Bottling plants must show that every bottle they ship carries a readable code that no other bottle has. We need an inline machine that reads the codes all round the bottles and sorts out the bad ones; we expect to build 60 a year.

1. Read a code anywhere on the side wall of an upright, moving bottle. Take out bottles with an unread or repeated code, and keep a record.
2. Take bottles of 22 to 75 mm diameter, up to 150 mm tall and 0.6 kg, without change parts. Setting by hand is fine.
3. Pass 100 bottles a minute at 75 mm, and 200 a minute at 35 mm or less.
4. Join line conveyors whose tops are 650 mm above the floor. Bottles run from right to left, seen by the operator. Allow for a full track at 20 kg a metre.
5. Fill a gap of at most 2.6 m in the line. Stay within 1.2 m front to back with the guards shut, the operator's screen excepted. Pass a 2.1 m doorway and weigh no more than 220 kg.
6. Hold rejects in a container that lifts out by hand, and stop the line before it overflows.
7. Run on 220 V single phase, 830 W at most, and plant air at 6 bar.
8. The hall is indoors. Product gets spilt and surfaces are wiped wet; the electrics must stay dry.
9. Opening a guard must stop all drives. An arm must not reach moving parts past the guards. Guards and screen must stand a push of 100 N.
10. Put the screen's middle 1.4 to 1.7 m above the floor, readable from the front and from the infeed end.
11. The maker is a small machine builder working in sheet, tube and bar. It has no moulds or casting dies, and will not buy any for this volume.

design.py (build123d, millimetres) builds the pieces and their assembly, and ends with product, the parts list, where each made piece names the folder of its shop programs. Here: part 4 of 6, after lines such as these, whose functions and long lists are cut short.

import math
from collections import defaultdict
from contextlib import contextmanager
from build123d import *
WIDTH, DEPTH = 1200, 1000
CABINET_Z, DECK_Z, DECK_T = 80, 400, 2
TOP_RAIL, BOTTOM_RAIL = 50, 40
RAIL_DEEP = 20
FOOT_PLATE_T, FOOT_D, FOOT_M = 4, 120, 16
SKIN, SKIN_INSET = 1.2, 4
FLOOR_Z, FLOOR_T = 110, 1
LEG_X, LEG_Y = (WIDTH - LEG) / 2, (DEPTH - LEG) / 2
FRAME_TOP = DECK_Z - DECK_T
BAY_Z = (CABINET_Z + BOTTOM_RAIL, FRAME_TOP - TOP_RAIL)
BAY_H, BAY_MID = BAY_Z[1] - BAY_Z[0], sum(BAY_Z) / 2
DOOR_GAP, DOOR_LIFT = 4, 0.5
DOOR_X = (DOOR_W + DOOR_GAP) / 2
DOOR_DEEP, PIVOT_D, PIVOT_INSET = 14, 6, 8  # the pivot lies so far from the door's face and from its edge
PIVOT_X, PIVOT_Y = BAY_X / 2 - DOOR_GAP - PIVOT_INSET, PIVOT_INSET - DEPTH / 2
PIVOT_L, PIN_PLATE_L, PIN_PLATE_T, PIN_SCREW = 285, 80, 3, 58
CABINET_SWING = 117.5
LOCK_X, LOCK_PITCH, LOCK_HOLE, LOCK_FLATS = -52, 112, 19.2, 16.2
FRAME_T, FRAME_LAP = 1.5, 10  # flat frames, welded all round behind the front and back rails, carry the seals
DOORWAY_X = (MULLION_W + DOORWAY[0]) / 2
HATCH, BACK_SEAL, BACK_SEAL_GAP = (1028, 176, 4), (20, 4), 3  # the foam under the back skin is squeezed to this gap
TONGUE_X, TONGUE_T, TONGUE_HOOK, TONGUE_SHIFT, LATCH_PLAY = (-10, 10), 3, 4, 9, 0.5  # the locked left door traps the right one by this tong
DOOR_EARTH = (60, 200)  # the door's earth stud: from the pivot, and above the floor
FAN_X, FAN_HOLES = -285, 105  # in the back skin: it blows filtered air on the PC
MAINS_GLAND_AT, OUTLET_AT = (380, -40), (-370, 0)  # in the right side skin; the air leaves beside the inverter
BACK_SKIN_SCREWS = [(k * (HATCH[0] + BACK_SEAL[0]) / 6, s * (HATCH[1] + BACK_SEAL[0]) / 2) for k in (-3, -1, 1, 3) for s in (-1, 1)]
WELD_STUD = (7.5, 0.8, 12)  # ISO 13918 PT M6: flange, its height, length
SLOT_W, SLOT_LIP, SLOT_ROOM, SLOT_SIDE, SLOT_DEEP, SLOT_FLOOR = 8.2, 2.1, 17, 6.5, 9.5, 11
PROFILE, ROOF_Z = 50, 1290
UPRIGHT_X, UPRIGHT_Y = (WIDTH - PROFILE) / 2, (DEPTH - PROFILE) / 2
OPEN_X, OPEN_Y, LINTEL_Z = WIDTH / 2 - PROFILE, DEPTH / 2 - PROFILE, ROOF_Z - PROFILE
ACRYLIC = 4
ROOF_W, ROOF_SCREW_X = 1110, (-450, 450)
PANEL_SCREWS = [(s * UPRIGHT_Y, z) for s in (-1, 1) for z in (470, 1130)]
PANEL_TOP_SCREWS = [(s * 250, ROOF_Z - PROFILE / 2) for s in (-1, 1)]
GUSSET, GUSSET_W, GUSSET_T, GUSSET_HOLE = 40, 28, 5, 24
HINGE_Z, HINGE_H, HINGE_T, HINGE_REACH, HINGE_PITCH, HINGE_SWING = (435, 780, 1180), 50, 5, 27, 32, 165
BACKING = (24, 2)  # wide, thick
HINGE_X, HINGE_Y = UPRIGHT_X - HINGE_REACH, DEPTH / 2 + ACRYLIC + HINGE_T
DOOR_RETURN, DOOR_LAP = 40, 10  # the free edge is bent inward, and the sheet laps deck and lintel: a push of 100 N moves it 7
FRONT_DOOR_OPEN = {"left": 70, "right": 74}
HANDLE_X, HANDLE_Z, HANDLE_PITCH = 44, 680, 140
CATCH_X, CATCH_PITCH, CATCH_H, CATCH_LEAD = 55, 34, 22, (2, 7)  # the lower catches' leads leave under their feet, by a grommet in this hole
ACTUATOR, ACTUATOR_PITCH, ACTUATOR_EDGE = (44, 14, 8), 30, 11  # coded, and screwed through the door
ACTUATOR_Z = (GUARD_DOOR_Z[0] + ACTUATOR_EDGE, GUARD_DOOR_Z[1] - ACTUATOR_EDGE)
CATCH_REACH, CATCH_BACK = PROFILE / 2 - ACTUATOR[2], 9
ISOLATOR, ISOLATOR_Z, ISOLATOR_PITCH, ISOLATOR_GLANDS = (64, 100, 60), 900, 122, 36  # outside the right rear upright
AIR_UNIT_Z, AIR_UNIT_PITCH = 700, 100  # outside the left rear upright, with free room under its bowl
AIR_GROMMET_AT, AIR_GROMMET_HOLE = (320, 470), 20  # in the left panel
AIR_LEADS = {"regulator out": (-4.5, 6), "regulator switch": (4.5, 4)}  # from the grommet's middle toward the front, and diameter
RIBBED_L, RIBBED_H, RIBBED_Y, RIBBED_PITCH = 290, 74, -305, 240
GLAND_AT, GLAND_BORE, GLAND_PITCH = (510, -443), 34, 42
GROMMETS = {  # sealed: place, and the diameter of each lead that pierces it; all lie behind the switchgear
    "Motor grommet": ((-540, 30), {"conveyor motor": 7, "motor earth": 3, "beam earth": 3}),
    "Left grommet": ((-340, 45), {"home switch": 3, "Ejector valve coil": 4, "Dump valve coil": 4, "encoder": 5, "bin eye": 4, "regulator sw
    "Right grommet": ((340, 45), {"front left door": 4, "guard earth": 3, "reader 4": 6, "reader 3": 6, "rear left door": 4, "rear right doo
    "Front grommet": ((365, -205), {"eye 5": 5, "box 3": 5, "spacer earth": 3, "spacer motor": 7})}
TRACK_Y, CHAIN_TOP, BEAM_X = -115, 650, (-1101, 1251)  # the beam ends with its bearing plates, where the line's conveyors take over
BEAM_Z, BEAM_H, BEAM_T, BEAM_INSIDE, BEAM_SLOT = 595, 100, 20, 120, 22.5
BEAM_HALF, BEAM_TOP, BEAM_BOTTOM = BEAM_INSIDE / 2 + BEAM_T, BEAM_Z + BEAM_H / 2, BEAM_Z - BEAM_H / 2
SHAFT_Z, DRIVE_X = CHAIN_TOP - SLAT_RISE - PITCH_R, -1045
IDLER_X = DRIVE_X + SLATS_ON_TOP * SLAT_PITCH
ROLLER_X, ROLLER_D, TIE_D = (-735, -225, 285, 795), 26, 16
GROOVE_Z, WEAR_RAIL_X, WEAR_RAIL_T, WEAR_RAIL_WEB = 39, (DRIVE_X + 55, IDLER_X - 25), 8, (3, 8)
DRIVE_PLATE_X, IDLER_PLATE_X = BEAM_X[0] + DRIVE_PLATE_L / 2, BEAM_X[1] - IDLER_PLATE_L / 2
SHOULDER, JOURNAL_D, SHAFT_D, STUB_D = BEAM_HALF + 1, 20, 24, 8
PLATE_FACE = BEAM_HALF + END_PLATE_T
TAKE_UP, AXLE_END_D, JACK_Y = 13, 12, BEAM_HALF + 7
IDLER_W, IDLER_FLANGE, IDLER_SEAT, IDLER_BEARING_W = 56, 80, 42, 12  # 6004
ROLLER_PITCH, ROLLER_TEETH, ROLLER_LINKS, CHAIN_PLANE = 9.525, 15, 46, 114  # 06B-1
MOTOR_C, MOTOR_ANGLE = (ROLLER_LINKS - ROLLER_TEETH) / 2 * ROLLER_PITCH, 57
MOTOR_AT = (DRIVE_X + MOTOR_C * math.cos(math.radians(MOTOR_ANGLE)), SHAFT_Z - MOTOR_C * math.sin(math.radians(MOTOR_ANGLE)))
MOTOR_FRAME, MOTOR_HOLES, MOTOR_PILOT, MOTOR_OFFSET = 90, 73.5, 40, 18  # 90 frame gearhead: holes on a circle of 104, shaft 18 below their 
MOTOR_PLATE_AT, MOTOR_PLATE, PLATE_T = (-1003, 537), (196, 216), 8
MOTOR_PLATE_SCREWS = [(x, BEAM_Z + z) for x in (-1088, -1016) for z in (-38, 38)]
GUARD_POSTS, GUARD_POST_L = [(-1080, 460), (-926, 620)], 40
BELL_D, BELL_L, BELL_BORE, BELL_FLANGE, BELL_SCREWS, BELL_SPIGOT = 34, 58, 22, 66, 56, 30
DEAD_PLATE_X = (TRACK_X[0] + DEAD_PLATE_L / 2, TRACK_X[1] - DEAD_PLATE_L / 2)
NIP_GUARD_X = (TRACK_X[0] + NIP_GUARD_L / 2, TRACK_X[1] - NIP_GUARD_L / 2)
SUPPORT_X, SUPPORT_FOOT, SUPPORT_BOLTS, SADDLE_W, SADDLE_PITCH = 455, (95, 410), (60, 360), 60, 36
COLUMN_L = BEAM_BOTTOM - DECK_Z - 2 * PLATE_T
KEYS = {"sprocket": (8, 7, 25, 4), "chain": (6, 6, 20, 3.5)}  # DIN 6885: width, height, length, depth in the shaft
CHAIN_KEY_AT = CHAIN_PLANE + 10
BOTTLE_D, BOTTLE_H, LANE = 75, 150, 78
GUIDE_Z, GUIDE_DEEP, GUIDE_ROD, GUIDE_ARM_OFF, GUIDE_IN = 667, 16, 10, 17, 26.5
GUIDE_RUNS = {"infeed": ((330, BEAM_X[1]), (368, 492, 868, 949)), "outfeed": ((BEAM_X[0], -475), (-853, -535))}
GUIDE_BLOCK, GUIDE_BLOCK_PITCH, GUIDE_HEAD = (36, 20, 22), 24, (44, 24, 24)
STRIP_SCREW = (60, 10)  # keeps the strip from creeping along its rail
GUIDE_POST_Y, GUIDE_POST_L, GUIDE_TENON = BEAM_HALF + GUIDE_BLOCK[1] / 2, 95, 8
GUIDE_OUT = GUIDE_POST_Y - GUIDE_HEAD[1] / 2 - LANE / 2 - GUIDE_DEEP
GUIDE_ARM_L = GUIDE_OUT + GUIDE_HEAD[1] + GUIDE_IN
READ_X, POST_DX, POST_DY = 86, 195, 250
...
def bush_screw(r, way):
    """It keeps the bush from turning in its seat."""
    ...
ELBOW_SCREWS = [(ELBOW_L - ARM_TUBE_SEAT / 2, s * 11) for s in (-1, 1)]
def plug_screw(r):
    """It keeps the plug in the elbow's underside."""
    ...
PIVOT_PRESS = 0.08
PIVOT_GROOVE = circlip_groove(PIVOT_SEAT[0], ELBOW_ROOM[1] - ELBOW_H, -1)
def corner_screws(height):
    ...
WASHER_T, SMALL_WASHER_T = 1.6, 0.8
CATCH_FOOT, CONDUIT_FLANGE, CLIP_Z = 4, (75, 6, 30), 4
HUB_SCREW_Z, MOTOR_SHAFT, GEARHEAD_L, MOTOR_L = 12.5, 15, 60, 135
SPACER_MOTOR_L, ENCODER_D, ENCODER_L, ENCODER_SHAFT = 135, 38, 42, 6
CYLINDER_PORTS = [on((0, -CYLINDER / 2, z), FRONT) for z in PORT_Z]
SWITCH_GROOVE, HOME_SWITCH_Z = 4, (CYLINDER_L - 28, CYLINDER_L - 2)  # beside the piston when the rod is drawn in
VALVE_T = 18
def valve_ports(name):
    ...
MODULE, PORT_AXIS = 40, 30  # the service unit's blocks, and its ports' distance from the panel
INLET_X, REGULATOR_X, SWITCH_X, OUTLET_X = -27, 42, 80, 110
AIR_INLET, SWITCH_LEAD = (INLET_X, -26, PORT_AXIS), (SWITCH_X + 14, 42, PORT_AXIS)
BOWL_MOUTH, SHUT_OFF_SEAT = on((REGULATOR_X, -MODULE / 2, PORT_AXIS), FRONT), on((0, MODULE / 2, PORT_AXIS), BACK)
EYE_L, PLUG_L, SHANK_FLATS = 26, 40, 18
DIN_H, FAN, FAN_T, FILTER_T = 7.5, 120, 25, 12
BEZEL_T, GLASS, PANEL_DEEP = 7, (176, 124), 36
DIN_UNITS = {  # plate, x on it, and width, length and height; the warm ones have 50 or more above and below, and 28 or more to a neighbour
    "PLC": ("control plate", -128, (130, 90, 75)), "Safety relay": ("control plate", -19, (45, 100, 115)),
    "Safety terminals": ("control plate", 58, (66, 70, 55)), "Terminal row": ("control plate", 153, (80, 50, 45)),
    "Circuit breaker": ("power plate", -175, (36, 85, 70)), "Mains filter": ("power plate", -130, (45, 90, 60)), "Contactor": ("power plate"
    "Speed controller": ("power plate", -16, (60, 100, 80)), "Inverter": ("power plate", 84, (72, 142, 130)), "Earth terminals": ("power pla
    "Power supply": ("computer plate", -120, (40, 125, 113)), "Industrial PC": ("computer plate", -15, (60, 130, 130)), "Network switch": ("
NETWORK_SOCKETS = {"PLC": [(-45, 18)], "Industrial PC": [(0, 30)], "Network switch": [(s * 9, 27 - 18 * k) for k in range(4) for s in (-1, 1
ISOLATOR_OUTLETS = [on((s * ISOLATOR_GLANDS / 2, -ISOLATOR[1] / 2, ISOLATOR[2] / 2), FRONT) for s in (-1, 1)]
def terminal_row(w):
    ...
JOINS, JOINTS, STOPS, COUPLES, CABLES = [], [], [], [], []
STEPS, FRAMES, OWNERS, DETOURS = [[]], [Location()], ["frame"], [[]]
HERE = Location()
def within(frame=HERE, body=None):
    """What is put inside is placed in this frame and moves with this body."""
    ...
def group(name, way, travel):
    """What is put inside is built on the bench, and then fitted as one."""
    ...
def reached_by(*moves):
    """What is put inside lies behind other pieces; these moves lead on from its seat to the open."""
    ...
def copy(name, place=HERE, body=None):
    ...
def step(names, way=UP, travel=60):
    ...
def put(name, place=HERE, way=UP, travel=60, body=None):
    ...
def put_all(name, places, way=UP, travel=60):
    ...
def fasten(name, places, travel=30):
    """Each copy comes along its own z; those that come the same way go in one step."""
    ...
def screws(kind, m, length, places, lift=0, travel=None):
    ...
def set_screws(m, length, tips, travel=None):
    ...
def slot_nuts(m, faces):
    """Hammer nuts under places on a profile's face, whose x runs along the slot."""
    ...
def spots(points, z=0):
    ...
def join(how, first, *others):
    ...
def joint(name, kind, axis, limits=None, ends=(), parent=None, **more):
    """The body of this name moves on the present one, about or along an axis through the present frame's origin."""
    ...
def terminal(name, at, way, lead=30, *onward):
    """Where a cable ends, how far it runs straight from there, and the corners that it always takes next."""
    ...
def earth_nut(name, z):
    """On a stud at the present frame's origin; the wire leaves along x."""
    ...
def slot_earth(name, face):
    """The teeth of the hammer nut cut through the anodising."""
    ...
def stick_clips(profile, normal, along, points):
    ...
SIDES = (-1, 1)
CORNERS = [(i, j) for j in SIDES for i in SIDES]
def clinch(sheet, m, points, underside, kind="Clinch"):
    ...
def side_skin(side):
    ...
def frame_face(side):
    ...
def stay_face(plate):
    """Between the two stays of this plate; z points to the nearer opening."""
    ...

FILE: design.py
def weld_cabinet():
    """All that goes in here is stainless, and is pickled with the weldment. Floor, skins, frames and deck are seam welded all round."""
    rail_x, rail_y = (WIDTH - RAIL_DEEP) / 2, (DEPTH - RAIL_DEEP) / 2
    legs = []
    for i, j in CORNERS:
        with within(Pos(i * LEG_X, j * LEG_Y, CABINET_Z)):
            plate = put("Foot plate")
            nut = put("Weld nut", Pos(0, 0, FOOT_PLATE_T))
            legs.append(put("Leg", on((0, 0, (FRAME_TOP - CABINET_Z + FOOT_PLATE_T) / 2), RIGHT, UP)))
            join("weld", plate, nut, legs[-1])
    rails = {}
    for level, z in (("Bottom", CABINET_Z + BOTTOM_RAIL / 2), ("Top", FRAME_TOP - TOP_RAIL / 2)):
        for s in SIDES:
            rails[level, 0, s] = put(f"{level} long rail", Pos(0, s * rail_y, z), (0, s, 0))
            rails[level, s, 0] = put(f"{level} side rail", Pos(s * rail_x, 0, z) * Rot(0, 0, s * 90), (s, 0, 0))
            join("weld", rails[level, 0, s], *[leg for leg, (i, j) in zip(legs, CORNERS) if j == s])
            join("weld", rails[level, s, 0], *[leg for leg, (i, j) in zip(legs, CORNERS) if i == s])
        if level == "Bottom":
            with within(Pos(0, 0, FLOOR_Z)), group("floor", UP, 300):
                floor = put("Cabinet floor")
                for stud in put_all("Weld stud", spots(EARTH_AT.values(), FLOOR_T), UP, 15):
                    join("weld", stud, floor)
            join("weld", floor, *rails.values())
    skins = [put("Side skin", side_skin(-1), LEFT)]
    with within(side_skin(1)), group("service skin", UP, 60):
        skins.append(put("Service skin"))
        clinch(skins[-1], 4, grid(FAN_HOLES, FAN_HOLES, *OUTLET_AT), 0)
    frames = [put("Door frame", frame_face(-1), UP, 300)]
    with within(frame_face(1)), group("back frame", BACK, 300):
        frames.append(put("Back frame"))
        clinch(frames[-1], 5, BACK_SKIN_SCREWS, -FRAME_T, "Blind")
    for s, skin, frame in zip(SIDES, skins, frames):
        join("weld", skin, rails["Top", s, 0], rails["Bottom", s, 0], *[leg for leg, (i, j) in zip(legs, CORNERS) if i == s])
        join("weld", frame, floor, rails["Top", 0, s], *[leg for leg, (i, j) in zip(legs, CORNERS) if j == s])
    for x in DECK_BEAM_X:
        stays = [put("Plate stay", Pos(x - side * BOARD_PLATE_X, 0) * stay_face(plate), UP, 300) for plate, (side, _, _) in PLATES.items() if side * x > 0]
        beam = put("Deck beam", Pos(x, 0, FRAME_TOP - TOP_RAIL / 2) * Rot(0, 0, 90))
        join("weld", beam, rails["Top", 0, -1], rails["Top", 0, 1], *frames, *stays)
        join("weld", floor, *stays)
    with within(Pos(0, 0, DECK_Z)), group("deck", UP, 60):
        deck = put("Deck", Pos(0, 0, -DECK_T))
        for m, points in DECK_NUTS.items():
            clinch(deck, m, points, -DECK_T, "Blind")
        join("press", deck, *put_all("Clinch stud", spots(GUSSET_STUDS, -DECK_T), DOWN, 20))
    join("weld", deck, *legs, *[rail for key, rail in rails.items() if key[0] == "Top"])


def fit_button(name, head, panel_t, legend=0):
    """A 22 mm device at the present frame's origin, on the face of its panel."""
    with within(Pos(0, 0, legend)):
        step([copy(f"{name} {part}") for part in head], UP, 20)
        put(f"{name} ring nut", Pos(0, 0, -legend - panel_t - 6), DOWN, 20)
        put(f"{name} contacts", HERE, DOWN, 20)
        for k, x in enumerate((-7, 7)):
            terminal(f"{name} {k}", (x, -12, -48), DOWN, 25)


def fit_services():
    for name, (at, _) in GROMMETS.items():
        put(name, Pos(*at, DECK_Z), UP, 10)
    put_all("Catch grommet", spots(CATCH_HOLES, DECK_Z), UP, 10)
    for name, (x, y) in EARTH_AT.items():
        with reached_by((0, 0, 40), (0, math.copysign(200, y), 0)), within(on((x, y, FLOOR_Z + FLOOR_T), UP, FRONT if y > 0 else BACK)):
            earth_nut(name, WELD_STUD[1])
    with within(side_skin(1)):
        put("Air filter", Pos(*OUTLET_AT, SKIN))
        screws("Button", 4, 16, spots(grid(FAN_HOLES, FAN_HOLES, *OUTLET_AT)), SKIN + FILTER_T)
        put("Mains gland", Pos(*MAINS_GLAND_AT, SKIN), UP, 20)
        put("Mains gland nut", Pos(*MAINS_GLAND_AT, -5), DOWN, 20)
        terminal("Mains gland", (*MAINS_GLAND_AT, -8), DOWN, 80)
        terminal("mains cord", (*MAINS_GLAND_AT, -8), UP, 90)


def fit_back_skin():
    with within(frame_face(1)):
        join("glue", "Back frame-1", put("Back seal", HERE, UP, 30))
    with within(frame_face(1) * Pos(0, 0, BACK_SEAL_GAP)):
        with group("back skin", UP, 60):
            put("Back skin")
            put("Fan", on((*FAN_AT, 0), DOWN), DOWN)
            put("Air filter", Pos(*FAN_AT, SKIN))
            screws("Button", 4, 20, spots(grid(FAN_HOLES, FAN_HOLES, *FAN_AT)), SKIN + FILTER_T)
        screws("Button", 5, 12, spots(BACK_SKIN_SCREWS), SKIN)
        terminal("fan", (FAN_AT[0] - FAN / 2, 40, -FAN_T / 2), LEFT)


def into_duct(x, side, z, lane):
    """Two corners: past the plate's upper or lower edge, and behind it in the duct."""
    return [(x, side * DUCT_Y, z), (x, side * DUCT_Y, -DUCT_LANE - lane)]


def fit_trigger_board(plate):
    join("press", plate, *put_all("Board standoff", spots(PCB_STANDOFFS, -BOARD_PLATE_T), DOWN, 20))
    z = PCB_STANDOFF - BOARD_PLATE_T
    put("Trigger board", Pos(*PCB_AT, z) * Rot(0, 0, 90))
    screws("Button", 3, 6, spots(PCB_STANDOFFS, z), PCB_T)
    top = z + PCB_T + PLUG_H
    for name, (u, v) in BOARD_PLUGS.items():
        x, lead = PCB_AT[0] - v, 34 - abs(u) / 3
        terminal(f"board {name}", (x, PCB_AT[1] + u, top), UP, lead, *into_duct(x, math.copysign(1, u), top + lead, abs(u) / 3))


def fit_din_unit(name, rail):
    _, x, (w, length, high) = DIN_UNITS[name]
    join("snap", rail, put(name, Pos(x, 0), UP, 20))
    for k, dx in enumerate(terminal_row(w)):
        lane = 4 * (k % 4)
        for end, s in (("top", 1), ("bottom", -1)):
            _, in_duct = into_duct(x + dx, s, 14 + lane, lane)
            terminal(f"{name} {end} {k}", (x + dx, s * length / 2, 14 + lane), (0, s, 0), DUCT_Y - length / 2, in_duct)
    for k, (dx, y) in enumerate(NETWORK_SOCKETS.get(name, ())):
        lead = RJ45_ROOM + 7 * (k // 2)
        terminal(f"{name} socket {k}", (x + dx, y, high - RJ45[2]), UP, lead + RJ45[2], *into_duct(x + dx, 1, high + lead, 4 * (k // 2)))


def fit_electrics():
    for name, (_, _, din_rail) in PLATES.items():
        with within(stay_face(name)):
            for s in SIDES:
                with reached_by((0, -s * DUCT_Y, 0), (0, 0, 300)):
                    put("Wire duct", Pos(0, s * DUCT_Y), UP, 20)
                    screws("Button", 4, 8, [Pos(x, y) for x, y in DUCT_SCREWS if s * y > 0], 2, DUCT[2] + 10)
            fasten("Plate post", spots(grid(*BOARD_PLATE_PITCH)), 320)
        with within(stay_face(name) * Pos(0, 0, PLATE_POST_L + BOARD_PLATE_T)):
            with group(name, UP, 300):
                plate = put("Electrical plate", Pos(0, 0, -BOARD_PLATE_T))
                clinch(plate, 4, PLATE_NUTS, -BOARD_PLATE_T)
                if name == "computer plate":
                    fit_trigger_board(plate)
                rail = put(din_rail)
                screws("Button", 4, 6, [Pos(x, 0) for x in DIN_RAILS[din_rail][1]], 1)
                for unit, (carrier, _, _) in DIN_UNITS.items():
                    if carrier == name:
                        fit_din_unit(unit, rail)
            screws("Button", 5, 8, spots(grid(*BOARD_PLATE_PITCH)))


def hang_cabinet_doors():
    unlocked = {"upper lock": 90, "lower lock": 90}
    for s, hand in zip(SIDES, ("Left", "Right")):
        body, pivot = f"{hand.lower()} cabinet door", Pos(s * PIVOT_X, PIVOT_Y)
        seal = put("Door seal", frame_face(-1) * Pos(s * DOORWAY_X, 0), FRONT, 30)
        join("glue", "Door frame-1", seal)
        put("Door washer", pivot * Pos(0, 0, BAY_Z[0]), FRONT)
        with within(body=body), group(body, FRONT, 60):
            door = put(f"{hand} cabinet door", on((s * DOOR_X, -DEPTH / 2, BAY_MID), BACK, (s, 0, 0)))
            locks = {name: on((LOCK_X, -DEPTH / 2, BAY_MID + k * LOCK_PITCH / 2), FRONT) for name, k in (("upper lock", 1), ("lower lock", -1)) if s < 0}
            if not locks:
                join("weld", door, put("Door tongue", Pos(0, -DEPTH / 2, BAY_MID), BACK))
            with within(on((s * (PIVOT_X - DOOR_EARTH[0]), SKIN - DEPTH / 2, DOOR_EARTH[1]), BACK, UP)):
                join("weld", door, put("Weld stud", HERE, UP, 15))  # the door is pickled now, before its lug and locks go on
                earth_nut(f"{hand.lower()} door earth", WELD_STUD[1])
            if locks:
                fasten("Cam lock barrel", locks.values())
                put_all("Cam lock nut", [lock * Pos(0, 0, -SKIN - 3) for lock in locks.values()], BACK, 30)
        if not locks:  # its tongue is hooked behind the left door, and then it is swung in
            hook = {"at": [-DOOR_GAP / 2, DOOR_DEEP + LATCH_PLAY - DEPTH / 2, BAY_MID], "axis": list(DOWN), "angle": 6}
            STEPS[-1][-1] = {"put": ["@" + body], "turn": hook, "path": [[TONGUE_SHIFT, 0, 0], [0, -60, 0]]}
        put("Upper door washer", pivot * Pos(0, 0, BAY_Z[1] - DOOR_GAP), FRONT)
        with within(pivot * Pos(0, 0, CABINET_Z - PIN_PLATE_T) * Rot(0, 0, 90 + s * 90)):
            with group(f"{body} pin", DOWN, PIVOT_L):
                join("weld", put("Pin plate"), put("Pivot pin"))
            fasten("Tapping screw 4.2x9.5", [on((PIN_SCREW, 0, 0), DOWN)])
            first = unlocked if locks else {**unlocked, "left cabinet door": 45}
            joint(body, "hinge", (0, 0, s), [0, CABINET_SWING], [[door, seal], [door, f"Leg-{1 + (s > 0)}"]], holds_by="hand", after=first)
        for name, lock in locks.items():
            with within(lock, body), reached_by((200, 0, 0), (0, 0, 200)):
                put("Cam lock plug", HERE, DOWN, 40, name)
                joint(name, "hinge", UP, [0, 90], holds_by="hand")  # turned by its key, and held by its own wafers


def fit_feet():
    for i, j in CORNERS:
        with within(Pos(i * LEG_X, j * LEG_Y)), group(f"foot {i} {j}", DOWN, 55):
            step([copy("Foot base"), copy("Foot stud")])
            put("Foot lock nut", Pos(0, 0, CABINET_Z - 8))


# ---------------------------------------------------------------- conveyor

DRIVE = on((DRIVE_X, 0, SHAFT_Z), BACK, (math.cos(math.radians(MOTOR_ANGLE)), 0, -math.sin(math.radians(MOTOR_ANGLE))))
KEYED, MOTOR_KEYED = DRIVE * Rot(0, 0, 90), DRIVE * Pos(MOTOR_C, 0) * Rot(0, 0, 90 - 180 / ROLLER_TEETH)


def beam_face(x, side, z=BEAM_Z):
    return on((x, side * BEAM_HALF, z), (0, side, 0))


def fit_beam_side(side):
    hand = "Rear" if side > 0 else "Front"
    inner = side * BEAM_INSIDE / 2
    with group(f"{hand.lower()} beam side", (0, side, 0), 70):
        put(f"{hand} beam side", Pos(0, inner, BEAM_Z))
        put(f"{hand} wear rail", Pos(0, inner, BEAM_Z + GROOVE_Z), RIGHT, BEAM_X[1] - WEAR_RAIL_X[0] + 5)
        fasten("Tapping screw 2.9x13", [on((WEAR_SCREW_X, inner - side * WEAR_RAIL_WEB[0], BEAM_Z + GROOVE_Z), (0, -side, 0))], 50)
        with group(f"{hand.lower()} drive bearing", (0, side, 0), 30):
            plate = put(f"{hand} drive plate", beam_face(DRIVE_PLATE_X, side))
            seat = on((DRIVE_X, side * SHOULDER, SHAFT_Z), (0, side, 0))
            rings = step([copy("Drive bearing outer ring", seat), copy("Drive bearing inner ring", seat, "conveyor")], (0, -side, 0), 30)
            join("press", plate, rings[0])
            join("press", "Drive shaft-1", rings[1])
        put(f"{hand} idler plate", beam_face(IDLER_PLATE_X, side), (0, side, 0))
        screws("Countersunk", 6, 30, [on((x, inner, BEAM_Z + z), (0, -side, 0)) for x, z in END_PLATE_SCREWS])


def tie_screws(side):
    screws("Cap", 6, 20, [beam_face(x, side, BEAM_Z + z) for x, z in TIES], -SLOT_DEEP)


def key_seat(name, d, z):
    return on((d / 2 - KEYS[name][3], 0, z), RIGHT, UP)


def fit_conveyor_inside():
    put_all("Cross tie", [on((x, BEAM_INSIDE / 2, BEAM_Z + z), FRONT) for x, z in TIES], FRONT)
    tie_screws(1)
    for k, x in enumerate(ROLLER_X, 1):
        with within(on((x, BEAM_INSIDE / 2, BEAM_Z - BEAM_SLOT), FRONT)):
            put("Return roller", HERE, UP, BEAM_INSIDE + 5, f"return roller {k}")
            joint(f"return roller {k}", "hinge", UP)
    with within(KEYED):
        joint("conveyor", "hinge", DOWN)
        with within(body="conveyor"), group("drive shaft", DOWN, 90):
            put("Drive shaft")
            put("Sprocket key", key_seat("sprocket", SHAFT_D, 0), RIGHT)
            put("Drive sprocket", HERE, DOWN, 150)
            set_screws(6, 16, [on((SHAFT_D / 2 + KEYS["sprocket"][1] - KEYS["sprocket"][3], 0, 0), RIGHT)])
    with within(on((IDLER_X, 0, SHAFT_Z), BACK)):
        joint("idler", "hinge", DOWN)  # the jack screws also slide it by TAKE_UP
        with group("idler", DOWN, 50):
            with group("idler wheel", UP, 120):
                wheel = put("Idler wheel", body="idler")
                for s in SIDES:
                    seat = on((0, 0, s * (IDLER_W / 2 - IDLER_BEARING_W)), (0, 0, s))
                    rings = step([copy("Idler bearing outer ring", seat, "idler"), copy("Idler bearing inner ring", seat)], (0, 0, s), 20)
                    join("press", wheel, rings[0])
                    join("press", "Idler axle-1", rings[1])
            put("Idler axle", HERE, DOWN, 120)
            for s in SIDES:
                join("snap", "Idler axle-1", put("Idler circlip", on((0, 0, s * (IDLER_W / 2 + 0.05)), (0, 0, s)), (0, 0, s), 80))


def fit_conveyor_drive():
    with within(on((MOTOR_PLATE_AT[0], PLATE_FACE, MOTOR_PLATE_AT[1]), BACK)):
        put("Motor plate")
        screws("Cap", 6, 16, spots(from_motor_plate(MOTOR_PLATE_SCREWS)), PLATE_T)
    with within(on((MOTOR_AT[0], PLATE_FACE, MOTOR_AT[1]), BACK)):
        case = copy("Gearmotor case")
        terminal("conveyor motor", (-80, MOTOR_OFFSET, -GEARHEAD_L - 27), LEFT)
        terminal("motor earth", (-80, MOTOR_OFFSET, -GEARHEAD_L - 36), LEFT)
        joint("conveyor motor", "hinge", DOWN)
    step([case, copy("Gearmotor shaft", MOTOR_KEYED * Pos(0, 0, PLATE_FACE), "conveyor motor")], FRONT, 45)
    bolts = [on((x, PLATE_FACE + PLATE_T, z), BACK) for x, z in gearhead_screws(*MOTOR_AT)]
    fasten("Washer M6", bolts)
    screws("Cap", 6, 20, bolts, WASHER_T)
    with within(KEYED, "conveyor"):
        put("Chain key", key_seat("chain", JOURNAL_D, CHAIN_KEY_AT), RIGHT, 10)
    for name, frame, body, tip, length in (("Shaft sprocket", KEYED, "conveyor", 12.5, 6), ("Motor sprocket", MOTOR_KEYED, "conveyor motor", 9.5, 8)):
        with within(frame * Pos(0, 0, CHAIN_PLANE), body):
            put(name, HERE, UP, 35)
            set_screws(6, length, [on((tip, 0, HUB_SCREW_Z), RIGHT)])
    STEPS[-1].append({"put": [copy("Roller chain", DRIVE * Pos(0, 0, CHAIN_PLANE))], "in_place": "wound"})  # laid round the sprockets and shut by its connecting link
    posts = [on((x, PLATE_FACE + PLATE_T, z), BACK) for x, z in GUARD_POSTS]
    fasten("Guard post", posts)
    put("Chain guard", on((MOTOR_PLATE_AT[0], PLATE_FACE + PLATE_T + GUARD_POST_L + SKIN, MOTOR_PLATE_AT[1]), FRONT), BACK)
    screws("Button", 4, 8, posts, GUARD_POST_L + SKIN)
    with within(on((DRIVE_X, -PLATE_FACE, SHAFT_Z), FRONT)):
        with within(body="conveyor"):
            put("Shaft coupling")
            set_screws(4, 6, [on((0, -STUB_D / 2, COUPLING_SCREW_Z[0]), FRONT)])
        put("Encoder bell")
        screws("Cap", 4, 10, [Pos(0, s * BELL_SCREWS / 2) for s in SIDES], 4)
        with within(Pos(0, 0, BELL_L)):
            step([copy("Encoder body"), copy("Encoder cap", Pos(0, 0, ENCODER_L)), copy("Encoder shaft", body="conveyor")], UP, 35)
            set_screws(4, 6, [on((0, -BELL_BORE / 2, -5), FRONT)])
            terminal("encoder", (0, -ENCODER_D / 2, 6), (0, -0.3, -1), 40)
        with within(body="conveyor"):
            set_screws(4, 6, [on((0, -ENCODER_SHAFT / 2, COUPLING_SCREW_Z[1]), FRONT)], 20)
    COUPLES.append({"follows": "conveyor motor", "drive": "conveyor", "between": ["Motor sprocket-1", "Shaft sprocket-1"], "belt": "Roller chain-1"})
    COUPLES.append({"follows": "idler", "drive": "conveyor", "between": ["Idler wheel-1", "Drive sprocket-1"], "belt": "Slat chain-1"})


def fit_conveyor():
    with within(Pos(0, TRACK_Y)):
        with group("conveyor", UP, 100):
            fit_beam_side(1)
            fit_conveyor_inside()
            fit_beam_side(-1)
            tie_screws(-1)
            STEPS[-1].append({"put": [copy("Slat chain", Pos(DRIVE_X, 0, SHAFT_Z))], "in_place": "wound"})  # fed round the track and shut by its last pin; one closed copy
            screws("Cap", 5, 70, [on((BEAM_X[1], s * JACK_Y, SHAFT_Z), RIGHT) for s in SIDES])
            guards = []
            for x, inward, name in zip(NIP_GUARD_X, (RIGHT, LEFT), ("Nip guard", "Infeed nip guard")):
                with within(on((x, 0, BEAM_BOTTOM - SKIN), UP, inward)):
                    guards.append(put(name, HERE, DOWN, BEAM_H + 10))
                    screws("Button", 4, 8, [on((*p, 0), DOWN) for p in grid(*NIP_GUARD_SCREWS)])
            fit_conveyor_drive()
            for x, inward in zip(DEAD_PLATE_X, (RIGHT, LEFT)):
                put("Dead plate", on((x, 0, BEAM_TOP), UP, inward))
            screws("Countersunk", 4, 10, spots([(x, s * DEAD_PLATE_PITCH / 2) for x in DEAD_PLATE_SCREW_X for s in SIDES], CHAIN_TOP))
            slot_earth("beam earth", beam_face(-SUPPORT_X, 1, BEAM_Z - BEAM_SLOT))
            for guard, clips in zip(guards, ((-840, -620), (730, 900))):
                stick_clips(guard, DOWN, RIGHT, [(x, BEAM_T / 2 - BEAM_HALF, BEAM_BOTTOM - SKIN) for x in clips])
            for s in SIDES:
                with within(Pos(s * SUPPORT_X, 0)):
                    with group(f"support {s}", DOWN, 40):
                        put("Support column", on((0, 0, DECK_Z + PLATE_T + COLUMN_L / 2), RIGHT, UP))
                        put("Saddle", Pos(0, 0, BEAM_BOTTOM - PLATE_T))
                        screws("Countersunk", 8, 25, [Pos(0, k * BASE_RAIL_SLOT, BEAM_BOTTOM) for k in SIDES])
                    screws("Cap", 6, 16, [on((*p, BEAM_BOTTOM - PLATE_T), DOWN) for p in grid(SADDLE_PITCH, BEAM_INSIDE + BEAM_T)])
                    put("Support foot", Pos(0, 0, DECK_Z), DOWN)
                    screws("Countersunk", 8, 25, [on((0, k * BASE_RAIL_SLOT, DECK_Z), DOWN) for k in SIDES])
    bolts = spots(support_bolts(-1) + support_bolts(1), DECK_Z + PLATE_T)
    fasten("Washer M6", bolts)
    screws("Cap", 6, 16, bolts, WASHER_T)


def fit_guide(run, side):
    hand, ((start, end), brackets) = "Rear" if side > 0 else "Front", GUIDE_RUNS[run]
    body, turn = f"{hand.lower()} {run} guide", Rot(0, 0, 90 - side * 90)
    with within(Pos((start + end) / 2, 0, GUIDE_Z) * turn * Pos(0, LANE / 2), body), group(body, UP, 60):
        rail = put(f"{hand} {run} rail")
        put(f"{run.title()} strip", HERE, RIGHT, end - start + 5)
        fasten("Tapping screw 2.9x13", [Pos(*STRIP_SCREW, STRIP_TOP)])
        if (run, side) == ("infeed", 1):
            put("Back rest", Pos(BACK_REST_X, 0), BACK)
            screws("Cap", 5, 20, back_rest_screws(BACK_REST_X, GUIDE_DEEP + BACK_REST[1]))
    for x in brackets:
        with within(Pos(x, 0) * turn):
            faces = [beam_face(s * GUIDE_BLOCK_PITCH / 2, 1, BEAM_Z + BEAM_SLOT) for s in SIDES]
            slot_nuts(5, faces)
            put("Guide block", Pos(0, BEAM_HALF, BEAM_Z + BEAM_SLOT), BACK, 30)
            screws("Cap", 5, 25, faces, GUIDE_BLOCK[1])
            with within(Pos(0, GUIDE_POST_Y, GUIDE_Z)), group(f"{body} post {x}", UP, GUIDE_POST_L - 20):
                post, head = put("Guide post", Pos(0, 0, -GUIDE_HEAD[2] / 2)), put("Guide head")
                join("press", post, head)
            set_screws(5, 6, [on((0, GUIDE_POST_Y + GUIDE_ROD / 2, BEAM_Z + BEAM_SLOT), BACK)])
            arm = put("Guide arm", on((GUIDE_ARM_OFF, LANE / 2 + GUIDE_DEEP, GUIDE_Z), BACK), BACK, GUIDE_ARM_L, body)
            wing = put("Wing screw", Pos(GUIDE_ARM_OFF, GUIDE_POST_Y, GUIDE_Z + (GUIDE_ROD - RUN) / 2 + 10), UP, 15)
    with within(Pos(brackets[0], 0, GUIDE_Z)):
        joint(body, "slide", (0, -side, 0), [-GUIDE_OUT, GUIDE_IN], [[rail, head], [arm, head]], holds_by=[wing, arm])  # its posts also slide 9 down and 45 up in their blocks


def fit_spacer():
    with within(beam_face(SPACER_X, -1, SCREW_Z)):
        slot_nuts(6, spots(SPACER_BASE_SCREWS))
        with group("spacer base", UP, 30):
            base = put("Spacer base")
            join("press", base, *put_all("Spacer rod", spots(SPACER_RODS, SPACER_BASE[0] - SPACER_ROD_SEAT)))
            lead = put("Lead screw", HERE, DOWN, 120, "spacer knob")
        screws("Cap", 6, 20, spots(SPACER_BASE_SCREWS), 13)
        carriage = put("Spacer carriage", Pos(0, 0, CARRIAGE_FACE), UP, 50, "spacer slide")
        with within(Pos(0, 0, KNOB_SEAT), "spacer knob"):
            knob = put("Spacer knob", HERE, UP, 20)
            set_screws(5, 8, [on((0, RUN / 2 - 4, 7), FRONT)])
        joint("spacer knob", "hinge", UP, [360 * end / PITCH[LEAD_M] for end in SPACER_RANGE], [[carriage, knob], [carriage, base]])
        joint("spacer slide", "slide", DOWN, list(SPACER_RANGE))
        COUPLES.append({"follows": "spacer slide", "drive": "spacer knob", "ratio": PITCH[LEAD_M] / 360, "between": [carriage, lead]})
    with within(Pos(SPACER_X, WHEEL_Y - TRACK_Y, CARRIAGE_Z[2]), "spacer slide"):
        with group("spacer head", UP, 80):
            put("Spacer shelf")
            step([copy("Spacer motor case"), copy("Spacer motor cap", Pos(0, -SPACER_OFFSET, SPACER_MOTOR_L)), copy("Spacer motor shaft", body="spacer wheel")])
            screws("Cap", 5, 16, [on((*p, -PLATE_T), DOWN) for p in SPACER_MOTOR_SCREWS])
            with within(Pos(0, 0, WHEEL_Z - CARRIAGE_Z[2]), "spacer wheel"):
                hub = put("Wheel hub", HERE, DOWN)
                set_screws(5, 10, [on((SPACER_SHAFT / 2 - 1, 0, HUB_H - 8), RIGHT)])
                join("glue", hub, put("Wheel tyre", HERE, DOWN))
        screws("Cap", 6, 20, [on((s * SHELF_PITCH / 2, -WHEEL_REACH - PLATE_T, SHELF_SCREW_Z - CARRIAGE_Z[2]), FRONT) for s in SIDES])
        joint("spacer wheel", "hinge", UP)  # its shelf also slides 7 down and 15 up in the carriage's slots
        terminal("spacer motor", (-SPACER_FRAME / 2, 14, 40), LEFT, 115)
        terminal("spacer earth", (-SPACER_FRAME / 2, 4, 40), LEFT, 115)

def fit_ejector():
    bolts = spots(grid(EJECTOR_PITCH, 2 * BEAM_SLOT, 0, BEAM_Z - EJECTOR_Z))
    with within(beam_face(EJECTOR_X, 1, EJECTOR_Z)):
        slot_nuts(6, bolts)
        put("Ejector packer", Pos(0, BEAM_Z - EJECTOR_Z, PACKER_T / 2), UP, 20)
    with within(beam_face(EJECTOR_X, 1, EJECTOR_Z) * Pos(0, 0, PACKER_T)):
        with group("ejector", UP, 50):
            put("Ejector plate")
            with within(Pos(0, 0, PLATE_T)):
                barrel, rod, _ = step([copy("Cylinder body"), copy("Cylinder rod", body="ejector"), copy("Home switch")])
                terminal("home switch", ((CYLINDER + SWITCH_GROOVE) / 2, 0, HOME_SWITCH_Z[0]), DOWN)
                for name, port in zip(("pull", "push"), CYLINDER_PORTS):
                    with within(port):
                        put("Cylinder fitting", HERE, UP, 10)
                        terminal(f"cylinder {name}", (0, 0, 18), UP, 130)
            screws("Button", 4, 16, [on((*p, 0), DOWN) for p in grid(CYLINDER_HOLES, CYLINDER_HOLES)])
            with within(on((0, 0, PLATE_T - ROD_OUT), DOWN), "ejector"):
                put("Pusher pad")
                put("Washer M4", Pos(0, 0, PAD_FLOOR))
                screws("Cap", 4, 25, [Pos(0, 0, PAD_FLOOR)], SMALL_WASHER_T, 45)
            put("Ejector cover", on((0, COVER_TOP, PLATE_T + (CYLINDER_L + SKIN) / 2), FRONT, RIGHT), BACK, 80)
            screws("Button", 4, 8, [Pos(s * CYLINDER_HOLES / 2, -s * CYLINDER_HOLES / 2) for s in SIDES], PLATE_T + CYLINDER_L + SKIN)
        screws("Cap", 6, 30, bolts, PLATE_T)
        joint("ejector", "slide", DOWN, [0, STROKE], [[rod, barrel]] * 2)


def fit_valves():
    for name, (at, length, holes, _) in VALVES.items():
        with within(on((*at, DECK_Z), UP, LEFT)):
            with group(name.lower(), UP, 40):
                put(name)
                for port, mouth in valve_ports(name).items():
                    with within(mouth):
                        put("Exhaust throttle" if "exhaust" in port else "Air fitting", HERE, UP, 10)
                        terminal(f"{name} {port}", (0, 0, 16), UP, 24)
            screws("Cap", 3, 25, spots(holes), VALVE_T)
            terminal(f"{name} coil", (length / 2 + 45.5, 27.5, VALVE_T / 2), RIGHT)


def fit_reject_box():
    with within(beam_face(BIN_X, -1)):
        slot_nuts(6, spots(BIN_SCREWS))
    front = -BEAM_HALF - BIN_DEEP
    eye = on((BIN_X - BIN_W / 2, front + SKIN + BIN_EYE[0], BIN_EYE[1]), LEFT)
    with group("reject box", FRONT, 30):
        back = put("Bin back", beam_face(BIN_X, -1))
        floor = put("Bin floor", Pos(BIN_X, front + SKIN + CHEEK_DEEP / 2, BIN_Z[0]), FRONT)
        cheeks = [put(name, on((BIN_X + s * (BIN_W - SKIN) / 2, front + SKIN, BIN_Z[0]), RIGHT), FRONT) for s, name in zip(SIDES, ("Sensor cheek", "Bin cheek"))]
        for s, cheek in zip(SIDES, cheeks):
            at = (BIN_X + s * (BIN_W / 2 - SKIN - RUNNER[0] / 2), front + SKIN + CHEEK_DEEP / 2, BIN_Z[0] + SKIN + DRAWER[2] + RUNNER_GAP)
            join("weld", cheek, put("Drawer runner", Pos(*at), (-s, 0, 0), 20))
        join("weld", back, floor, *cheeks)
        join("weld", floor, *cheeks)
        join("weld", cheeks[0], *fasten("Eye seat nut", [eye]))
        join("weld", put("Bin hood", Pos(BIN_X, front, BIN_Z[2]), (0, -0.6, 0.8)), *cheeks)
        with within(beam_face(BIN_X, -1)):
            join("glue", back, *put_all("Drawer magnet", spots(DRAWER_MAGNETS, BIN_BACK_T - MAGNET[1]), DOWN, 10))
    screws("Button", 6, 10, [beam_face(BIN_X + x, -1, BEAM_Z + z) for x, z in BIN_SCREWS], BIN_BACK_T)
    with within(eye):  # it looks through the drawer's side, and stops the line when a bottle stays in its beam
        with group("bin eye", UP, 15):
            put("Photo eye", Pos(0, 0, EYE_NOSE))
            put("Eye nut", Pos(0, 0, EYE_SEAT[1]), DOWN, 15)
        terminal("bin eye", (0, 0, EYE_NOSE + EYE_L), UP, 25)
    with within(body="drawer"), group("drawer", FRONT, BIN_DEEP + 5):
        tray = put("Drawer tray", Pos(BIN_X, front + SKIN + DRAWER[1] / 2, BIN_Z[0] + SKIN))
        join("glue", tray, put("Strike plate", on((BIN_X, front + SKIN + DRAWER[1], DRAWER_MAGNET_Z), BACK), BACK, 10))
        with within(on((BIN_X, front, GRIP_Z), FRONT)):
            face = put("Drawer front")
            join("weld", tray, face)
            put("Pocket grip")
            screws("Button", 4, 10, [Pos(s * GRIP_PITCH / 2, 0) for s in SIDES], 4)
            fasten("Nut M4", [on((s * GRIP_PITCH / 2, 0, -SKIN), DOWN) for s in SIDES])
    with within(Pos(BIN_X, front, GRIP_Z)):
        joint("drawer", "slide", FRONT, [0, BIN_DEEP], [[face, floor]], comes_out=True)  # two magnets hold it shut


def fit_sensors():
    for k, (name, x, side, z) in enumerate(EYES, 1):
        with within(beam_face(x, side)):
            bolts = [Pos(0, s * BEAM_SLOT) for s in SIDES]
            slot_nuts(5, bolts)
            put("Eye bracket" if z == EYE_Z else "Infeed eye bracket", HERE, UP, 20)
            screws("Button", 5, 8, bolts, EYE_STRIP[1])
            with within(Pos(0, z - BEAM_Z)):
                put(name, Pos(0, 0, EYE_STRIP[1]), UP, 15)
                put("Eye nut", Pos(0, 0, -4), DOWN, 15)
                terminal(f"eye {k}", (0, -4, EYE_STRIP[1] + EYE_L), (0, -0.6, 0.8))
    with within(beam_face(SENSOR_BOX_X, -1, BEAM_Z - BEAM_SLOT)):
        bolts = [Pos(s * SENSOR_BOX_PITCH / 2, 0) for s in SIDES]
        slot_nuts(5, bolts)
        put("Sensor box", HERE, UP, 20)
        screws("Button", 5, 10, bolts, 4)
        terminal("box side", (SENSOR_BOX[0] / 2, -30, 12), RIGHT)
        for k in range(4):
            terminal(f"box {k}", ((k - 1.5) * 10, -8 - SENSOR_BOX[1], 10), FRONT)


# ---------------------------------------------------------------- reading station


def fit_reader(number, i, j):
    """On the post in the corner (i, j) about the reading point."""
    hand, lift, reach, pan = i * j, f"reader {number} height", f"reader {number} arm", f"reader {number} pan"
    aim = 90 + i * 90 + hand * ARM_ANGLE
    with within(Pos(READ_X + i * POST_DX, j * POST_DY, RAIL_TOP)):
        bolts = spots(grid(SOCKET_PITCH, 2 * BASE_RAIL_SLOT))
        slot_nuts(6, bolts)
        put("Post socket")
        screws("Cap", 6, 16, bolts, SOCKET_T)
        post = put("Post", Pos(0, 0, SOCKET_FLOOR) * Rot(0, 0, aim + 90))
        set_screws(8, 8, socket_screws(POST_D / 2))
    with within(Pos(READ_X + i * POST_DX, j * POST_DY, ARM_Z) * Rot(0, 0, aim)):
        drop_stop = put("Drop pin", on((0.3 - POST_D / 2, 0, DROP_STOP_Z - ARM_Z), RIGHT), RIGHT, DROP_PIN[1] + 2)
        with within(body=lift):
            clamp = put(f"{'Left' if hand > 0 else 'Right'} cross clamp", HERE, UP, POST_TOP - ARM_Z + CLAMP_H)
            screws("Cap", 5, 20, [on((-CLAMP_SEAT, hand * EAR_SCREW_Y, s * CLAMP_H / 4), LEFT) for s in SIDES])
            with within(Pos(0, -hand * ARM_OFFSET)):
                arm = put("Reader arm", HERE, LEFT, ARM_NOSE + CLAMP_R, reach)
                stop, = screws("Cap", 5, 10, [on((0, 0, -CLAMP_H / 2), DOWN)])
                joint(reach, "turn-slide", RIGHT, {"slide": list(REACH_RANGE), "turn": [-ROLL, ROLL]}, holds_by=[clamp, arm])
                STOPS.extend({"joint": f"{reach}.slide", "at": at, "between": [arm, stop]} for at in REACH_RANGE)
                STOPS.extend({"joint": f"{reach}.turn", "at": s * ROLL, "between": [arm, stop]} for s in SIDES)
            screws("Cap", 5, 20, [Pos(s * CLAMP_W / 4, -hand * NOSE_SCREW_Y, CLAMP_SEAT) for s in SIDES])
        cap = put("Post cap", Pos(0, 0, POST_TOP - ARM_Z), UP, 20)
        join("press", post, cap, drop_stop)
        joint(lift, "slide", UP, list(HEIGHT_RANGE), [[clamp, drop_stop], [clamp, cap]], holds_by=[clamp, post])  # the clamp also swings on the post: 24 degrees, with 39 of pan, set the four views square
        with within(Pos(0, -hand * ARM_OFFSET), reach):
            join("press", arm, put("Arm cap", on((-ARM_TAIL, 0, 0), LEFT), LEFT, 20))
            head = put("Reader head", Pos(HEAD_X, 0), RIGHT, ARM_SEAT + 5)
            screws("Button", 5, 10, [Pos(HEAD_SCREW_X, 0, NECK / 2)])
            with within(Pos(HEAD_X, 0, -HEAD_T / 2)):
                with within(body=pan):
                    with group(f"reader {number}", DOWN, 30):
                        hanger, pin = put("Reader hanger"), put("Dowel 4x12", Pos(PAN_PIN_R, 0, -8))
                        join("press", hanger, pin)
                        with within(Pos(0, 0, -HANGER_H)):
                            put("Reader", HERE, DOWN)
                            screws("Cap", 4, 10, spots(READER_SCREWS), HANGER_T)
                            put("Reader plug", on((READER_PLUG_X, 0, -READER[2]), DOWN), DOWN, 20)
                            terminal(f"reader {number}", (READER_PLUG_X, 0, -READER[2] - PLUG_L), DOWN, 110)
                    put("Clamping lever", Pos(0, 0, HEAD_T) * Rot(0, 0, -hand * 50), UP, 45)
                joint(pan, "hinge", UP, [-PAN, PAN], [[pin, head]] * 2, holds_by=[hanger, head])


def fit_reading_station():
    for j in SIDES:
        with within(Pos(BASE_RAIL_X, j * POST_DY, RAIL_TOP)):
            put("Base rail", Pos(0, 0, -BASE_RAIL[2] / 2))
            screws("Cap", 6, 40, spots(grid(BASE_RAIL_BOLTS, 2 * BASE_RAIL_SLOT)), -SLOT_DEEP)
    for number, (i, j) in enumerate(CORNERS, 1):
        fit_reader(number, i, j)
    with within(Pos(SLEEVE_X, -POST_DY, RAIL_TOP)):
        slot_nuts(6, spots(SLEEVE_SCREWS))
        with group("sleeve", UP, 30):
            join("weld", put("Sleeve base"), put("Sleeve", Pos(0, 0, SLEEVE_BASE_T)))
        screws("Button", 6, 10, spots(SLEEVE_SCREWS), SLEEVE_BASE_T)


# ---------------------------------------------------------------- guard


def fit_gusset(corner, out, up, outside, on_stud=False):
    """In an inside corner: one leg runs along out, the other up the upright."""
    with reached_by((Vector(out) + Vector(up)) * 60, Vector(outside) * 900), within(on(corner, up, out)):
        faces = [Pos(GUSSET_HOLE, 0), on((0, 0, GUSSET_HOLE), RIGHT, UP)][on_stud:]
        slot_nuts(6, faces)
        put("Gusset", HERE, UP, 25)
        screws("Cap", 6, 12, faces, GUSSET_T)
        if on_stud:
            put("Nut M6", Pos(GUSSET_HOLE, 0, GUSSET_T), UP, 15)


CONDUIT_WAY = -Vector(RIGHT).rotate(Axis.Y, -CONDUIT_SLANT)


def fit_bush(socket, screw_way):
    join("press", socket, put("Swivel bush", HERE, DOWN))
    set_screws(5, 10, bush_screw((BUSH_D + PIVOT_PRESS) / 2, screw_way), 20)


def fit_wall_bracket():
    """A dowel carries its weight; both screws can be turned on the finished machine."""
    with within(Pos(*SWIVEL_AT, JOINT_Z)):
        put("Button screw M8x16", on((BRACKET_BACK - SLOT_LIP, 0, BRACKET_BOLT_Z), LEFT), UP, ROOF_Z - JOINT_Z + 5)  # its head lies behind the slot's lips, and it draws the bracket on to the dowel
        put("Slot nut M8", on((BRACKET_BACK - SLOT_LIP, 0, BRACKET_SCREW_Z), RIGHT, UP), UP, 40)
        with group("wall bracket", RIGHT, 30):
            bracket = put("Wall bracket")
            fit_bush(bracket, FRONT)
            join("press", bracket, *fasten("Dowel 8x24", [on((BRACKET_BACK + BRACKET_DOWEL[2], 0, BRACKET_DOWEL_Z), LEFT)]))
            put("Conduit elbow", on((0, BRACKET_D / 2, BRACKET_CABLE[1]), BACK, CONDUIT_WAY), BACK, 15)
        screws("Cap", 8, 25, [on((BRACKET_BACK + BRACKET_GRIP, 0, BRACKET_SCREW_Z), RIGHT)])


def fit_roof_frame():
    for i, j in CORNERS:
        put("Screen upright" if (i, j) == (1, -1) else "Upright", on((i * UPRIGHT_X, j * UPRIGHT_Y, (DECK_Z + ROOF_Z) / 2), LEFT, UP))
        fit_gusset((i * UPRIGHT_X, j * OPEN_Y, DECK_Z), (0, -j, 0), UP, (i, 0, 0), on_stud=True)
    for i, hand in zip(SIDES, ("Left", "Right")):
        put("Short roof rail", Pos(i * UPRIGHT_X, 0, ROOF_Z - PROFILE / 2) * Rot(0, 0, 90))
        for j in SIDES:
            fit_gusset((i * UPRIGHT_X, j * OPEN_Y, LINTEL_Z), (0, -j, 0), DOWN, (i, 0, 0))
        faces = [on((i * WIDTH / 2, *p), (i, 0, 0), along) for points, along in ((PANEL_SCREWS, UP), (PANEL_TOP_SCREWS, BACK)) for p in points]
        slot_nuts(5, faces)
        z, pitch = (ISOLATOR_Z, ISOLATOR_PITCH) if i > 0 else (AIR_UNIT_Z, AIR_UNIT_PITCH)
        slot_nuts(5, [on((i * WIDTH / 2, UPRIGHT_Y, z + s * pitch / 2), (i, 0, 0), UP) for s in SIDES])
        put(f"{hand} panel", on((i * WIDTH / 2 - ACRYLIC * (i < 0), 0, 0), RIGHT), UP, ROOF_Z - DECK_Z)
        screws("Button", 5, 10, faces, ACRYLIC)
        put("Closing plate", on((i * (WIDTH / 2 + ACRYLIC) - ACRYLIC * (i < 0), 0, 0), RIGHT), DOWN, BEAM_H + 10)
        screws("Button", 5, 16, [on((i * (WIDTH / 2 + 2 * ACRYLIC), *p), (i, 0, 0)) for p in CLOSING_SCREWS])
        for s in SIDES:  # each pair comes in by the nearer doorway, past the uprights
            with reached_by((0, s * 700, 0)):
                fasten("Lock nut M5", [on((i * WIDTH / 2, *p), (-i, 0, 0)) for p in CLOSING_SCREWS if s * (p[0] - TRACK_Y) > 0], 55)
    for j in SIDES:
        put("Long roof rail", Pos(0, j * UPRIGHT_Y, ROOF_Z - PROFILE / 2))
        for i in SIDES:
            fit_gusset((i * OPEN_X, j * UPRIGHT_Y, LINTEL_Z), (-i, 0, 0), DOWN, (0, j, 0))
    slot_earth("guard earth", on((OPEN_X, UPRIGHT_Y, DECK_Z + 120), LEFT, DOWN))
    z = ROOF_Z - PROFILE / 2
    stick_clips("Long roof rail-1", BACK, RIGHT, [(x, -OPEN_Y, z) for x in (180, 460)])
    stick_clips("Long roof rail-2", FRONT, RIGHT, [(x, OPEN_Y, z) for x in (150, 330)])
    stick_clips("Short roof rail-2", LEFT, BACK, [(OPEN_X, y, z) for y in (-330, 0, 330)])
    with reached_by((-150, 0, 0), (0, 700, 0)):
        stick_clips("Upright-3", FRONT, UP, [(UPRIGHT_X, OPEN_Y, high) for high in (560, 1020)])


def fit_roof():
    faces = spots([(x, j * UPRIGHT_Y) for x in ROOF_SCREW_X for j in SIDES], ROOF_Z)
    slot_nuts(5, faces)
    put("Roof", Pos(0, 0, ROOF_Z))
    screws("Button", 5, 10, faces, ACRYLIC)
    with within(Pos(-UPRIGHT_X, RIBBED_Y, ROOF_Z) * Rot(0, 0, -90)):
        faces = [Pos(s * RIBBED_PITCH / 2, 0) for s in SIDES]
        slot_nuts(5, faces)
        plate = put("Ribbed plate")
        screws("Button", 5, 10, faces, 3)
        join("glue", plate, put("Edge trim", HERE, LEFT, 20))


def hang_guard_door(i, j):
    hand = "left" if i < 0 else "right"
    body, opened, up = f"{'front' if j < 0 else 'rear'} {hand} door", FRONT_DOOR_OPEN[hand] * (j < 0), -i * j
    for z, way in ((DECK_Z, UP), (LINTEL_Z, DOWN)):  # both free corners of the sheet are watched
        with reached_by((0, 0, 30 * way[2]), (0, j * 700, 0)), within(on((i * CATCH_X, j * UPRIGHT_Y, z), way, (-j * way[2], 0, 0))):
            faces = [Pos(s * CATCH_PITCH / 2, 0) for s in SIDES]
            if way == DOWN:
                slot_nuts(5, faces)
                terminal(body, (0, CATCH_BACK, CATCH_FOOT / 2), (0, 1, 0.1), 55)
            else:
                terminal(f"{body} foot", (0, CATCH_LEAD[0], 0), DOWN, DECK_Z - UNDER_DECK)
            catch = put("Switching catch" if way == UP else "Upper switching catch", HERE, UP, 20)
            screws("Button", 5, 10, faces, CATCH_FOOT)
    with within(on((i * HINGE_X, j * HINGE_Y, 0), (0, 0, up), (-i, 0, 0))):
        holes = [up * (z + s * HINGE_PITCH / 2) for z in HINGE_Z for s in SIDES]
        inner = -HINGE_T - ACRYLIC
        faces = [on((-HINGE_REACH, inner, z), BACK, UP) for z in holes]
        slot_nuts(5, faces)
        put("Hinge strip", on((-HINGE_REACH, inner, 0), BACK, (-up, 0, 0)), BACK)
        with group(body, BACK, DOOR_RETURN + 10):
            fixed = [copy("Hinge fixed leaf", Pos(0, 0, up * z)) for z in HINGE_Z]
            with within(Rot(0, 0, opened), body):
                put(body.capitalize(), on((0, inner + ACRYLIC, 0), FRONT, (up, 0, 0)))
                leaves = [step([leaf, copy("Hinge door leaf", Pos(0, 0, up * z))], BACK, 20)[1] for leaf, z in zip(fixed, HINGE_Z)]
                screws("Button", 5, 20, [on((HINGE_REACH, 0, z), BACK) for z in holes])
                fasten("Hinge backing", [on((HINGE_REACH, inner, up * z), FRONT) for z in HINGE_Z])
                fasten("Lock nut M5", [on((HINGE_REACH, inner - BACKING[1], z), FRONT) for z in holes])
                actuators = fasten("Door actuator", [on((HINGE_X - CATCH_X, inner, up * z), FRONT) for z in ACTUATOR_Z])
                screws("One-way", 4, 10, [on((HINGE_X - CATCH_X + s * ACTUATOR_PITCH / 2, -HINGE_T, up * z), BACK) for z in ACTUATOR_Z for s in SIDES])
                fasten("Bridge handle", [on((HINGE_X - HANDLE_X, -HINGE_T, up * HANDLE_Z), BACK)])
                screws("Button", 5, 12, [on((HINGE_X - HANDLE_X, inner, up * (HANDLE_Z + s * HANDLE_PITCH / 2)), FRONT) for s in SIDES])
        screws("Button", 5, 16, faces, HINGE_T + ACRYLIC)
        joint(body, "hinge", UP, [-opened, HINGE_SWING - opened], [[actuators[1], catch], [leaves[0], fixed[0]]], holds_by="hand")  # shut, magnets of 20 N below and 10 N above hold it, and let go together


def fit_isolator():
    with within(on((WIDTH / 2 + ACRYLIC, UPRIGHT_Y, ISOLATOR_Z), RIGHT)):
        face = Pos(0, 0, ISOLATOR[2])
        step([copy("Main switch case"), copy("Main switch collar", face), copy("Main switch knob", face)], UP, 20)
        screws("Button", 5, 16, [Pos(0, s * ISOLATOR_PITCH / 2) for s in SIDES], 5, ISOLATOR[2])
        for name, gland in zip(("out", "in"), ISOLATOR_OUTLETS):
            with within(gland):
                terminal(f"main switch {name}", (0, 0, 0), UP, 200)


def fit_air_supply():
    """No air enters the cabinet."""
    with within(on((-WIDTH / 2 - ACRYLIC, UPRIGHT_Y, AIR_UNIT_Z), LEFT)):
        with group("air service unit", UP, 20):
            unit = put("Filter regulator")
            put("Filter bowl", BOWL_MOUTH * Rot(180, 0, 0), FRONT, 20)
            join("press", unit, put("Air shut-off head", SHUT_OFF_SEAT, BACK, 10))
        screws("Button", 5, 16, [Pos(0, s * AIR_UNIT_PITCH / 2) for s in SIDES], 5, PORT_AXIS + MODULE)
        terminal("air inlet", AIR_INLET, FRONT)
        grommet_x, low = UPRIGHT_Y - AIR_GROMMET_AT[0], AIR_GROMMET_AT[1] - AIR_UNIT_Z
        join("press", "Left panel-1", put("Panel grommet", Pos(grommet_x, low), UP, 10))
        for (name, (dx, _)), start in zip(AIR_LEADS.items(), ((OUTLET_X, 0, PORT_AXIS), SWITCH_LEAD)):
            x = grommet_x + dx
            terminal(name, start, RIGHT, x - start[0], (x, low, PORT_AXIS), (x, low, -100))


def fit_conduit_flange():
    with within(Pos(*GLAND_AT, DECK_Z)):
        put("Conduit flange")
        screws("Button", 5, 12, spots(grid(GLAND_PITCH, GLAND_PITCH)), CONDUIT_FLANGE[1])


# ---------------------------------------------------------------- screen arm


def fit_elbow(name, way):
    with group(name, way, ARM_TUBE_SEAT + 5):
        elbow = put("Elbow")
        sleeve, pin = put("Pivot sleeve"), put("Stop pin", Pos(STOP_PIN_R, 0, -STOP_PIN_SEAT))
        join("snap", sleeve, put("Pivot circlip", on((0, 0, PIVOT_GROOVE[2] - 0.05), DOWN), DOWN, ELBOW_H))
        join("press", elbow, sleeve, pin, put("Elbow plug", on((0, 0, -ELBOW_H), DOWN), DOWN, 20))
        set_screws(5, 10, plug_screw(ELBOW_ROOM[0] / 2))
        put("Swivel ring")
    keeps, clamps = (on((x, y, -(ELBOW_H + ARM_TUBE[0]) / 2), DOWN) for x, y in ELBOW_SCREWS)
    set_screws(6, 10, [keeps * Pos(0, 0, -PIPE_WALL - 0.5)])
    set_screws(6, 6, [clamps])
    return sleeve, pin


BOX_CORNER_TURNS = {1: Rot(180, 0, 0), 2: Rot(0, 180, 0), 3: HERE, 4: Rot(0, 0, 180)}


def fit_box_corners(turns, tapped, way):
    for number in turns:
        with within(BOX_CORNER_TURNS[number] * Pos(BOX_OPEN[0] / 2, 0, BOX_OPEN[1] / 2)):
            if way:
                put("Box corner", HERE, way, 20)
            screws("Cap", 5, 25, corner_screws(12)[tapped == "end" :: 2], travel=45)
            JOINS.extend([cover, f"Box corner-{number}", "press"] for cover in fasten("Screw cover", corner_screws(BOX_RIM)[tapped == "end" :: 2], 10))


def fit_screen_box():
    lower, upper = (1, 2), (3, 4)
    with group("box bottom", UP, 20):
        bottom = put("Box bottom", Rot(0, 90, 0) * Pos(BOX_OPEN[1] / 2, 0))
        with within(on((BOX_EARTH_X, 0, -BOX_H / 2), UP, LEFT)):
            join("press", bottom, put("Earth stud", HERE, DOWN, 15))
            earth_nut("box earth", BOX_WALL)
    screws("Button", 5, 8, spots(grid(*FLANGE_PITCH), BOX_WALL - BOX_H / 2))
    fit_box_corners(lower, "end", RIGHT)
    put("Box left side", Rot(0, 180, 0) * Pos(BOX_OPEN[0] / 2, 0))
    with group("tower side", UP, 20):
        put("Box right side", Pos(BOX_OPEN[0] / 2, 0))
        with within(Pos(BOX_W / 2, TOWER_Y)):
            lenses = [copy(f"{colour} lens", Pos(TOWER_REACH, 0, z)) for colour, z in zip(("Green", "Amber", "Red"), LENS_Z)]
            step([copy("Tower light body"), *lenses], RIGHT, 20)
            screws("Button", 5, 10, [on((-BOX_WALL, 0, s * TOWER_PITCH / 2), LEFT) for s in SIDES])
            terminal("tower light", (0, 0, 0), LEFT, 60)
    fit_box_corners(lower, "side", None)
    with within(on((0, FASCIA_Y, 0), FRONT)):
        put("Fascia", HERE, BACK, BOX_H)
    with group("box top", UP, 20):
        put("Box top", Rot(0, -90, 0) * Pos(BOX_OPEN[1] / 2, 0))
        fit_box_corners(upper, "end", RIGHT)
    fit_box_corners(upper, "side", None)
    with within(on((0, FASCIA_Y, 0), FRONT)):
        join("glue", *step([copy(name, Pos(*PANEL_AT)) for name in ("Glass bed", "Touch panel", "Touch glass")], UP, PANEL_DEEP + 15))
        screws("Button", 4, 8, [on((*p, -FASCIA_T), DOWN) for p in grid(*PANEL_PITCH, *PANEL_AT)])
        terminal("touch panel", (PANEL_AT[0], -40, -PANEL_DEEP), DOWN, 40)
        terminal("panel supply", (PANEL_AT[0] - 30, -40, -PANEL_DEEP), DOWN, 40)
        with within(Pos(*STOP_AT)):
            put("Stop legend", HERE, UP, 20)
            fit_button("Stop button", ("collar", "head"), FASCIA_T, 1)
        with within(Pos(*RESET_AT)):
            fit_button("Reset button", ("collar", "cap"), FASCIA_T)
    with within(on((0, BOX_D / 2, 0), BACK)):
        put("Box cover")
        screws("Button", 4, 8, spots(grid(*BOX_COVER_PITCH)), 2)


def fit_drag_screws():
    """Gives a brass tip."""
    for place in drag_screws(DRAG_D / 2):
        with within(place):
            _, tip = step([copy("Drag screw"), copy("Drag tip")], UP, 25)
    return tip
